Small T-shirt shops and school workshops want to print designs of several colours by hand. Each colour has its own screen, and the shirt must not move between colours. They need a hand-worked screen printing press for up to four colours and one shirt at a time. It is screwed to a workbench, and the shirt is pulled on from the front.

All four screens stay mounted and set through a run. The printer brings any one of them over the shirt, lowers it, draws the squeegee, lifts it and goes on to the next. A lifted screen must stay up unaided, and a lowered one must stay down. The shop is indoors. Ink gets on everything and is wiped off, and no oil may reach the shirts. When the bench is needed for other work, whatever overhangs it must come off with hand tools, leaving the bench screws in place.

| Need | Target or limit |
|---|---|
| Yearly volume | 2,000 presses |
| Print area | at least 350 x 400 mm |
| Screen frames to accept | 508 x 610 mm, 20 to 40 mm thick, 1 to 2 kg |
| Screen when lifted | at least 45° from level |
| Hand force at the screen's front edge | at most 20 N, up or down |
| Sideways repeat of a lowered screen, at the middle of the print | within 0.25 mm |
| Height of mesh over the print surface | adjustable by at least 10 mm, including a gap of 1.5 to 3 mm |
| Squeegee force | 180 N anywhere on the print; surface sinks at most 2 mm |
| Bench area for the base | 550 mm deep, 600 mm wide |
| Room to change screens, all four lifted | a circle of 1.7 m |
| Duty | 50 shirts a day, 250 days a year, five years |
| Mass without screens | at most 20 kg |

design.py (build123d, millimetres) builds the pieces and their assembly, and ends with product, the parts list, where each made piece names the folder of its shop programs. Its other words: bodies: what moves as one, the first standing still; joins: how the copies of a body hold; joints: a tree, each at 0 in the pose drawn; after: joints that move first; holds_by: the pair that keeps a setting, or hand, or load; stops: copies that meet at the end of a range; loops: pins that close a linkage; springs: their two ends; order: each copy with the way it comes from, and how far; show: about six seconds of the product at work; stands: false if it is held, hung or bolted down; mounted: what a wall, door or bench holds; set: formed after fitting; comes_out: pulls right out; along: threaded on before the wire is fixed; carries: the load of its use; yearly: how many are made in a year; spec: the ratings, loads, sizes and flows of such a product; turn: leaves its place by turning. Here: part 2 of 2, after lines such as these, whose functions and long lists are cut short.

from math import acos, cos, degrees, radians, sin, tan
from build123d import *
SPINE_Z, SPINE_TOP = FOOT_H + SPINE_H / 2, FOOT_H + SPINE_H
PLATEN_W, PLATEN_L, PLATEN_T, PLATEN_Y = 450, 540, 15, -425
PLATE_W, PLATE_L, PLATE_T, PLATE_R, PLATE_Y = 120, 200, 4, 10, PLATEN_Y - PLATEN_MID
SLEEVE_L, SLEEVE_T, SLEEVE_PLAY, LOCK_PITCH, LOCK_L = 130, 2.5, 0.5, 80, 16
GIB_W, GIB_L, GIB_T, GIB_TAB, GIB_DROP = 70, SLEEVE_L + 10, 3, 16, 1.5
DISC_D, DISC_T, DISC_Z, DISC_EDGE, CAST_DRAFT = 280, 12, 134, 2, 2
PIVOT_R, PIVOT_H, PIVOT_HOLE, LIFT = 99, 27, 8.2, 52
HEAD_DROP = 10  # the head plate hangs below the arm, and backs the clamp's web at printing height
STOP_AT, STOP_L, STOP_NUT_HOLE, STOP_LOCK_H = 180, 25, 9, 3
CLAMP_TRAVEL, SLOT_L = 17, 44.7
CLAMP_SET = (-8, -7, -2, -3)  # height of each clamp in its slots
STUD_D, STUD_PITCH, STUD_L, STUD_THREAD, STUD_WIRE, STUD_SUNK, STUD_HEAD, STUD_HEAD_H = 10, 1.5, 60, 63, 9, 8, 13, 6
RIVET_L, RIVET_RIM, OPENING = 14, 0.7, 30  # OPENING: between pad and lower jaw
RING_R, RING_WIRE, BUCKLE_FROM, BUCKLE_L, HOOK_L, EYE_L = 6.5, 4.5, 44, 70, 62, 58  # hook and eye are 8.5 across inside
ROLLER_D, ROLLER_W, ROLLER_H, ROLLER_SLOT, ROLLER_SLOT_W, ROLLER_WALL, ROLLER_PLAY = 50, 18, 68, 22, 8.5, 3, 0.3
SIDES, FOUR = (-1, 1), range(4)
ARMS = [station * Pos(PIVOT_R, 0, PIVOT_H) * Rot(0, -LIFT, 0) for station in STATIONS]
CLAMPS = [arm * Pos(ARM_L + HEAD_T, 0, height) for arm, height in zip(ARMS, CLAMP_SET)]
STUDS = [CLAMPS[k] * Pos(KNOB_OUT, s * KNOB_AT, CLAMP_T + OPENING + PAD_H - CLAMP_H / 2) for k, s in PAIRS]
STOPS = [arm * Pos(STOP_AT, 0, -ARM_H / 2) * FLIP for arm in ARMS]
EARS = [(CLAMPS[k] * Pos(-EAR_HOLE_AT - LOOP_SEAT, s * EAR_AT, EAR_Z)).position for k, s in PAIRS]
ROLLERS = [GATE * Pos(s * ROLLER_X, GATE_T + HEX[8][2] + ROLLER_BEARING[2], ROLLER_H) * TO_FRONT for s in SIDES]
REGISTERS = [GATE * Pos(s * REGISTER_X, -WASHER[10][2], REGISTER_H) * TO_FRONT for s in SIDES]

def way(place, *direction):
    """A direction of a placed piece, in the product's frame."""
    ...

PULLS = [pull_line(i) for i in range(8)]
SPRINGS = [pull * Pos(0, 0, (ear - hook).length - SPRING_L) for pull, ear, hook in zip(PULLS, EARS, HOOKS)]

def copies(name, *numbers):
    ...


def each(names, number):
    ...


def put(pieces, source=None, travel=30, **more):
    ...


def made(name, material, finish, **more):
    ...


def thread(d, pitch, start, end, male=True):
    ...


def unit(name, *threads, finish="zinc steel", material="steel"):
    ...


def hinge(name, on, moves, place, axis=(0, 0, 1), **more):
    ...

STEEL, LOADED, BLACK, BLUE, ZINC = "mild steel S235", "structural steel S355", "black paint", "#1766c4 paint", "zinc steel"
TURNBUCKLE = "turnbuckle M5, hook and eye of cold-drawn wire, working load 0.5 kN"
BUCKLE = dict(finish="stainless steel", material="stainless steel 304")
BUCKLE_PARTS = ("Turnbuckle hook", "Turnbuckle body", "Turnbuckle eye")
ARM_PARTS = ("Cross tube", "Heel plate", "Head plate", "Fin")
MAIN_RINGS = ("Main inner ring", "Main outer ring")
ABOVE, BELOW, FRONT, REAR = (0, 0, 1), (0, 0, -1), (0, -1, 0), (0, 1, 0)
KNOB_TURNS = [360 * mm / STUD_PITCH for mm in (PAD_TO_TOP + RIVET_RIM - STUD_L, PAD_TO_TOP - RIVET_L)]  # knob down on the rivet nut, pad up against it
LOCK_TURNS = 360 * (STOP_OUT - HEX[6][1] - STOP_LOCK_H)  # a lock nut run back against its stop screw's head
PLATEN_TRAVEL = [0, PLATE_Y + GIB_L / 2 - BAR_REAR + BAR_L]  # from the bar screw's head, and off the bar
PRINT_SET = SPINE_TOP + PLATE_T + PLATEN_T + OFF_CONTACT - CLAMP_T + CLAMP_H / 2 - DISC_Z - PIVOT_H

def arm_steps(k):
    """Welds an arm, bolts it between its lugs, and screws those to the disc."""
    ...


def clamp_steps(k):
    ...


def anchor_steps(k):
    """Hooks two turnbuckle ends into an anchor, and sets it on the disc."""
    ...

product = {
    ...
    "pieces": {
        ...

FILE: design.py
        **made("Platen bar", LOADED, BLACK), **made("Platen plate", STEEL, BLACK), **made("Platen sleeve", LOADED, BLACK),
        **made("Platen", "MDF", "#f1f1f5 plastic"),  # melamine-faced board
        **made("Platen gib", LOADED, ZINC), **made("Socket", STEEL, BLACK), **made("Spacer", STEEL, "blackened steel"), **made("Cross tube", STEEL, BLUE),
        **made("Spindle", "steel C45", "blackened steel"), **made("Disc", "aluminium A356", BLUE), **made("Cap", STEEL, BLUE),
        **made("Lug", LOADED, BLUE), **made("Anchor", LOADED, ZINC), **made("Pivot bush", "acetal (POM)", "black plastic"),

        **made("Pivot sleeve", LOADED, ZINC), **made("Heel plate", STEEL, BLUE), **made("Buffer", "rubber NR", "black rubber"),
        **made("Arm", LOADED, BLUE), **made("Head plate", LOADED, BLUE), **made("Fin", STEEL, BLUE), **made("Channel", LOADED, BLUE),
        **made("Stud", "cold-heading steel C10C", ZINC), **made("Knob", "bakelite", "black plastic"), **made("Pad", STEEL, ZINC),
        **made("Spring", "spring steel", ZINC), **made("Gate", STEEL, ZINC), **made("Roller", "PA6", "black plastic"),
        "Coach bolt": unit("coach bolt DIN 603 M8x20, class 8.8", thread(8, 1.25, -4.5, -20)),
        "Flange bolt": unit("coach bolt DIN 603 M8x30, class 8.8", thread(8, 1.25, -4.5, -30)),
        "Pivot bolt": unit("hexagon bolt ISO 4014 M8x80, class 8.8", thread(8, 1.25, -58, -80)),
        "Rivet nut": {**unit("knurled rivet nut M10, small head", thread(10, 1.5, RIVET_RIM, -RIVET_L, False)), "set": True},
        "Gate nut": {**unit("knurled rivet nut M8, small head", thread(8, 1.25, 0, -RIVET_L, False)), "set": True},
        "Stop nut": {**unit("knurled rivet nut M6, small head", thread(6, 1, 0, -RIVET_L, False)), "set": True},
        "Side washer": unit("shim ring DIN 988 17x24x0.5", finish="steel"),
        "Label": unit("etched label 80x30x0.5, self-adhesive", finish="stainless steel", material="stainless steel 304"),
        "Weld nut": unit("weld nut DIN 929 M8", thread(8, 1.25, -0.9, 5.6, False), finish=BLACK),
        "Wing screw": unit("wing screw DIN 316 M8x16", thread(8, 1.25, 0, -LOCK_L)),
        "Turnbuckle hook": unit(TURNBUCKLE, thread(5, 0.8, 20, HOOK_L), **BUCKLE),
        "Turnbuckle body": unit(TURNBUCKLE, thread(5, 0.8, 0, 8, False), thread(5, 0.8, BUCKLE_L - 8, BUCKLE_L, False), **BUCKLE),
        "Turnbuckle eye": unit(TURNBUCKLE, thread(5, 0.8, -14, -EYE_L), **BUCKLE),
        "Disc screw": {"bought": "ISO4762 M6x14", "finish": "blackened steel"},
        "Centre screw": {"bought": "ISO4762 M10x20", "finish": "blackened steel"},
        **{name: {"bought": size} for name, size in {
            "Board screw": "WOOD 4x14", "Spindle washer": "ISO7089 M16", "Spindle nut": "ISO4032 M16", "Wave washer": "DIN137 M16",
            "Stop screw": "ISO4017 M6x25", "Stop lock nut": "ISO4035 M6", "Pad screw": "ISO7380 M4x8", "Bar screw": "TAPPING 4.8x9.5",
            "Pivot washer": "ISO7089 M8", "Lock nut": "ISO7040 M8", "Washer": "ISO7089 M8", "Nut": "ISO4032 M8", "Gate bolt": "ISO4017 M8x20", "Gate washer": "ISO7089 M8",
            "Roller bolt": "ISO4017 M8x30", "Roller nut": "ISO4032 M8", "Register bolt": "ISO4017 M10x30", "Register washer": "ISO7089 M10",
            "Register nut": "ISO7040 M10"}.items()},
        **{f"{use} {ring} ring": {"bought": f"BEARING {size}"} for use, size in (("Main", 6204), ("Roller", 608), ("Register", 6200)) for ring in ("inner", "outer")},
    },
    "bodies": {
        "frame": ["Spine-1"],
        "platen": [*each(("Platen", "Platen plate", "Platen sleeve", "Platen gib"), 1), *copies("Board screw", *range(1, 7)), *copies("Weld nut", 1, 2), *copies("Wing screw", 1, 2)],
        "head": ["Disc-1", *copies("Main outer ring", 1, 2), *copies("Disc screw", *range(1, 25)),
                 *[c for n in range(1, 9) for c in each(("Lug", "Pivot washer"), n)], *[c for n in range(1, 5) for c in each(("Anchor", "Buffer", "Pivot sleeve", "Pivot bolt", "Lock nut"), n)]],
        **{f"arm {k + 1}": [*each(("Arm", *ARM_PARTS, "Stop nut", "Side washer", "Wave washer"), k + 1),
                            *[c for n in (2 * k + 1, 2 * k + 2) for c in (*each(("Pivot bush", "Spring", "Coach bolt"), n), *each(("Washer", "Nut"), n + 4))]] for k in FOUR},
        **{f"clamp {k + 1}": [*each(("Channel", "Label"), k + 1), *copies("Rivet nut", 2 * k + 1, 2 * k + 2)] for k in FOUR},
        **{f"{body} {n}": [f"{name}-{n}"] for body, name in (("stop", "Stop screw"), ("lock nut", "Stop lock nut")) for n in range(1, 5)},
        **{f"knob {n}": each(("Stud", "Knob", "Pad screw"), n) for n in range(1, 9)},
        **{f"pad {n}": [f"Pad-{n}"] for n in range(1, 9)},
        **{f"turnbuckle {n}": each(BUCKLE_PARTS, n) for n in range(1, 9)},
        **{f"axle {n}": [*each(("Roller bolt", "Roller inner ring", "Roller nut"), n), *each(("Washer", "Nut"), n + 2)] for n in (1, 2)},
        **{f"roller {n}": each(("Roller", "Roller outer ring"), n) for n in (1, 2)},
        **{f"register {n}": [f"Register outer ring-{n}"] for n in (1, 2)},
    },
    "joins": [  # MIG welds; the weld nuts are projection welded
        *[["Spine-1", c, "weld"] for c in ("Socket-1", "Rear foot-1", "Front foot-1", "Flange-1", "Flange-2")], ["Platen bar-1", "Flange-3", "weld"],
        *[["Platen sleeve-1", c, "weld"] for c in ("Platen plate-1", "Weld nut-1", "Weld nut-2")],
        *[[f"Arm-{n}", c, "weld"] for n in range(1, 5) for c in each(ARM_PARTS, n)],
        *[join for n in range(1, 5) for join in ([f"Arm-{n}", f"Stop nut-{n}", "crimp"], ["Disc-1", f"Buffer-{n}", "glue"], [f"Channel-{n}", f"Label-{n}", "glue"])],
        *[join for n in (1, 2) for join in (["Disc-1", f"Main outer ring-{n}", "press"], [f"Roller-{n}", f"Roller outer ring-{n}", "overmould"], ["Spine-1", f"Gate nut-{n}", "crimp"])],
        *[join for n in range(1, 9) for join in ([f"Channel-{(n + 1) // 2}", f"Rivet nut-{n}", "crimp"], [f"Knob-{n}", f"Stud-{n}", "overmould"])],
    ],

    "joints": [
        hinge("turn", "frame", "head", Pos(0, 0, DISC_Z)),
        {**hinge("platen", "frame", "platen", Pos(0, PLATE_Y, SPINE_Z), FRONT), "type": "slide", "range": PLATEN_TRAVEL, "comes_out": True, "holds_by": ["Platen gib-1", "Platen bar-1"]},
        *[hinge(f"lower {k + 1}", "head", f"arm {k + 1}", ARMS[k], (0, 1, 0), range=[0, LIFT], after={"turn": -90 * k}) for k in FOUR],
        *[{**hinge(f"height {k + 1}", f"arm {k + 1}", f"clamp {k + 1}", CLAMPS[k]), "type": "slide", "range": [s * CLAMP_TRAVEL - HEAD_DROP - CLAMP_SET[k] for s in SIDES],
           "holds_by": each(("Channel", "Head plate"), k + 1)} for k in FOUR],
        *[{**hinge(f"screw {i + 1}", f"clamp {i // 2 + 1}", f"knob {i + 1}", STUDS[i]), "type": "screw", "pitch": STUD_PITCH, "range": KNOB_TURNS} for i in range(8)],
        *[hinge(f"swivel {i + 1}", f"knob {i + 1}", f"pad {i + 1}", STUDS[i]) for i in range(8)],
        *[{**hinge(f"level {k + 1}", f"arm {k + 1}", f"stop {k + 1}", STOPS[k]), "type": "screw", "pitch": 1, "range": [-LOCK_TURNS, 360 * STOP_L], "comes_out": True,
           "after": {f"lock {k + 1}": LOCK_TURNS}, "holds_by": each(("Stop lock nut", "Stop nut"), k + 1)} for k in FOUR],
        *[{**hinge(f"lock {k + 1}", f"stop {k + 1}", f"lock nut {k + 1}", STOPS[k]), "type": "screw", "pitch": 1, "range": [0, LOCK_TURNS]} for k in FOUR],
        *[{**hinge(f"swing {i + 1}", "head", f"turnbuckle {i + 1}", PULLS[i]), "type": "ball", "range": [-50, 50]} for i in range(8)],
        *[{**hinge(f"gap {i + 1}", "frame", f"axle {i + 1}", ROLLERS[i], (1, 0, 0)), "type": "slide", "range": [s * (ROLLER_SLOT - 8) / 2 for s in SIDES],
           "holds_by": [f"Roller nut-{i + 1}", "Gate-1"]} for i in range(2)],
        *[hinge(f"roll {i + 1}", f"axle {i + 1}", f"roller {i + 1}", ROLLERS[i]) for i in range(2)],
        *[hinge(f"guide {i + 1}", "frame", f"register {i + 1}", REGISTERS[i]) for i in range(2)],
    ],
    "stops": [stop for n in range(1, 5) for stop in ({"joint": f"lower {n}", "at": 0, "between": each(("Heel plate", "Buffer"), n)},
                                                     {"joint": f"lower {n}", "at": LIFT, "between": [f"Stop screw-{n}", "Gate-1"]})]
             + [{"joint": "platen", "at": 0, "between": ["Platen sleeve-1", "Bar screw-1"]}],

    "loops": [{"between": [f"turnbuckle {i + 1}", f"arm {i // 2 + 1}"], "type": "slot", "at": list(EARS[i]), "axis": list(way(PULLS[i], 1, 0, 0)),
               "along": list(way(PULLS[i], 0, 0, 1))} for i in range(8)],
    "springs": [{"copy": f"Spring-{i + 1}", "from": [f"turnbuckle {i + 1}", list(SPRINGS[i].position)], "to": [f"clamp {i // 2 + 1}", list(EARS[i])]} for i in range(8)],
    "order": [
        put(["Spine-1"]), put(["Socket-1"], ABOVE, 45), put(["Rear foot-1", "Front foot-1"], BELOW), put(["Flange-1"], REAR), put(["Flange-2"], FRONT),
        put(["Spindle-1"], ABOVE, 70), put(["Spindle washer-1"], BELOW), put(["Spindle nut-1"], BELOW),
        put(copies("Gate nut", 1, 2), ABOVE), put(["Gate-1"], ABOVE), put(copies("Gate washer", 1, 2), ABOVE), put(copies("Gate bolt", 1, 2), ABOVE),
        put(copies("Register bolt", 1, 2), REAR), put(copies("Register washer", 1, 3), FRONT),
        *[put(each(("Register inner ring", "Register outer ring"), n), FRONT) for n in (1, 2)],
        put(copies("Register washer", 2, 4), FRONT), put(copies("Register nut", 1, 2), FRONT),
        *[step for n in (1, 2) for step in (
            {"group": f"roller {n}", "steps": [put(each(("Roller inner ring", "Roller outer ring"), n)), put([f"Roller-{n}"], FRONT),
                                               put([f"Roller bolt-{n}"], REAR, 35), put([f"Roller nut-{n}"], FRONT)]},
            put([f"@roller {n}"], REAR), put([f"Washer-{n + 2}"], FRONT), put([f"Nut-{n + 2}"], FRONT))],
        {"group": "turntable", "steps": [put(["Disc-1"]), put(each(MAIN_RINGS, 1), BELOW), put(["Spacer-1"], ABOVE), put(each(MAIN_RINGS, 2), ABOVE)]},
        put(["@turntable"], ABOVE, 50), put(["Cap-1"], ABOVE), put(["Centre screw-1"], ABOVE),
        put(copies("Buffer", *range(1, 5)), ABOVE), *[step for k in FOUR for step in arm_steps(k)],
        *[step for k in FOUR for step in anchor_steps(k)], put(copies("Disc screw", *range(17, 25)), ABOVE),
        *[put([c], way(PULLS[i], 0, 0, 1), 25) for i in range(8) for c in each(BUCKLE_PARTS[1:], i + 1)],
        *[step for k in FOUR for step in clamp_steps(k)],
        *[put([f"Spring-{i + 1}"], way(PULLS[i], 0, 1, 0), 60) for i in range(8)],  # hooked on slack and then drawn up by its turnbuckle
        {"group": "bar", "steps": [put(["Platen bar-1"]), put(["Flange-3"], REAR), put(["Bar screw-1"], (1, 0, 0))]}, put(["@bar"], FRONT),
        put(copies("Flange bolt", 1, 2), FRONT), put(copies("Washer", 1, 2), REAR, 15), put(copies("Nut", 1, 2), REAR, 15),
        {"group": "platen", "steps": [put(["Platen sleeve-1"]), put(copies("Weld nut", 1, 2), BELOW), put(["Platen plate-1"], ABOVE),
                                      put(["Platen gib-1"], path=[[0, 0, GIB_TAB], [0, -GIB_L, 0]]), put(["Platen-1"], ABOVE),
                                      put(copies("Board screw", *range(1, 7)), BELOW)]},
        put(["@platen"], FRONT, 410), put(copies("Wing screw", 1, 2), BELOW, 14),
    ],
    "show": [{"move": move, "seconds": seconds} for move, seconds in (
        ({"screw 1": -720, "screw 2": -720, "height 1": PRINT_SET - CLAMP_SET[0], "height 2": PRINT_SET - CLAMP_SET[1]}, 0.8),
        ({"lower 1": LIFT}, 1.2), ({"lower 1": 0}, 1), ({"turn": -90}, 1), ({"lower 2": LIFT}, 1.2), ({"lower 2": 0}, 1))],
    "carries": [{"on": ["Platen-1"], "newtons": 180}],
    "stands": False,
    "mounted": ["Rear foot-1", "Front foot-1"],
    "spec": {"grams": 23800, "loads": [{"on": "Platen-1", "newtons": 180, "way": list(BELOW), "at": [0, PLATEN_Y - 420, SPINE_TOP + PLATE_T + PLATEN_T]}]},  # the squeegee at the end of its stroke
}
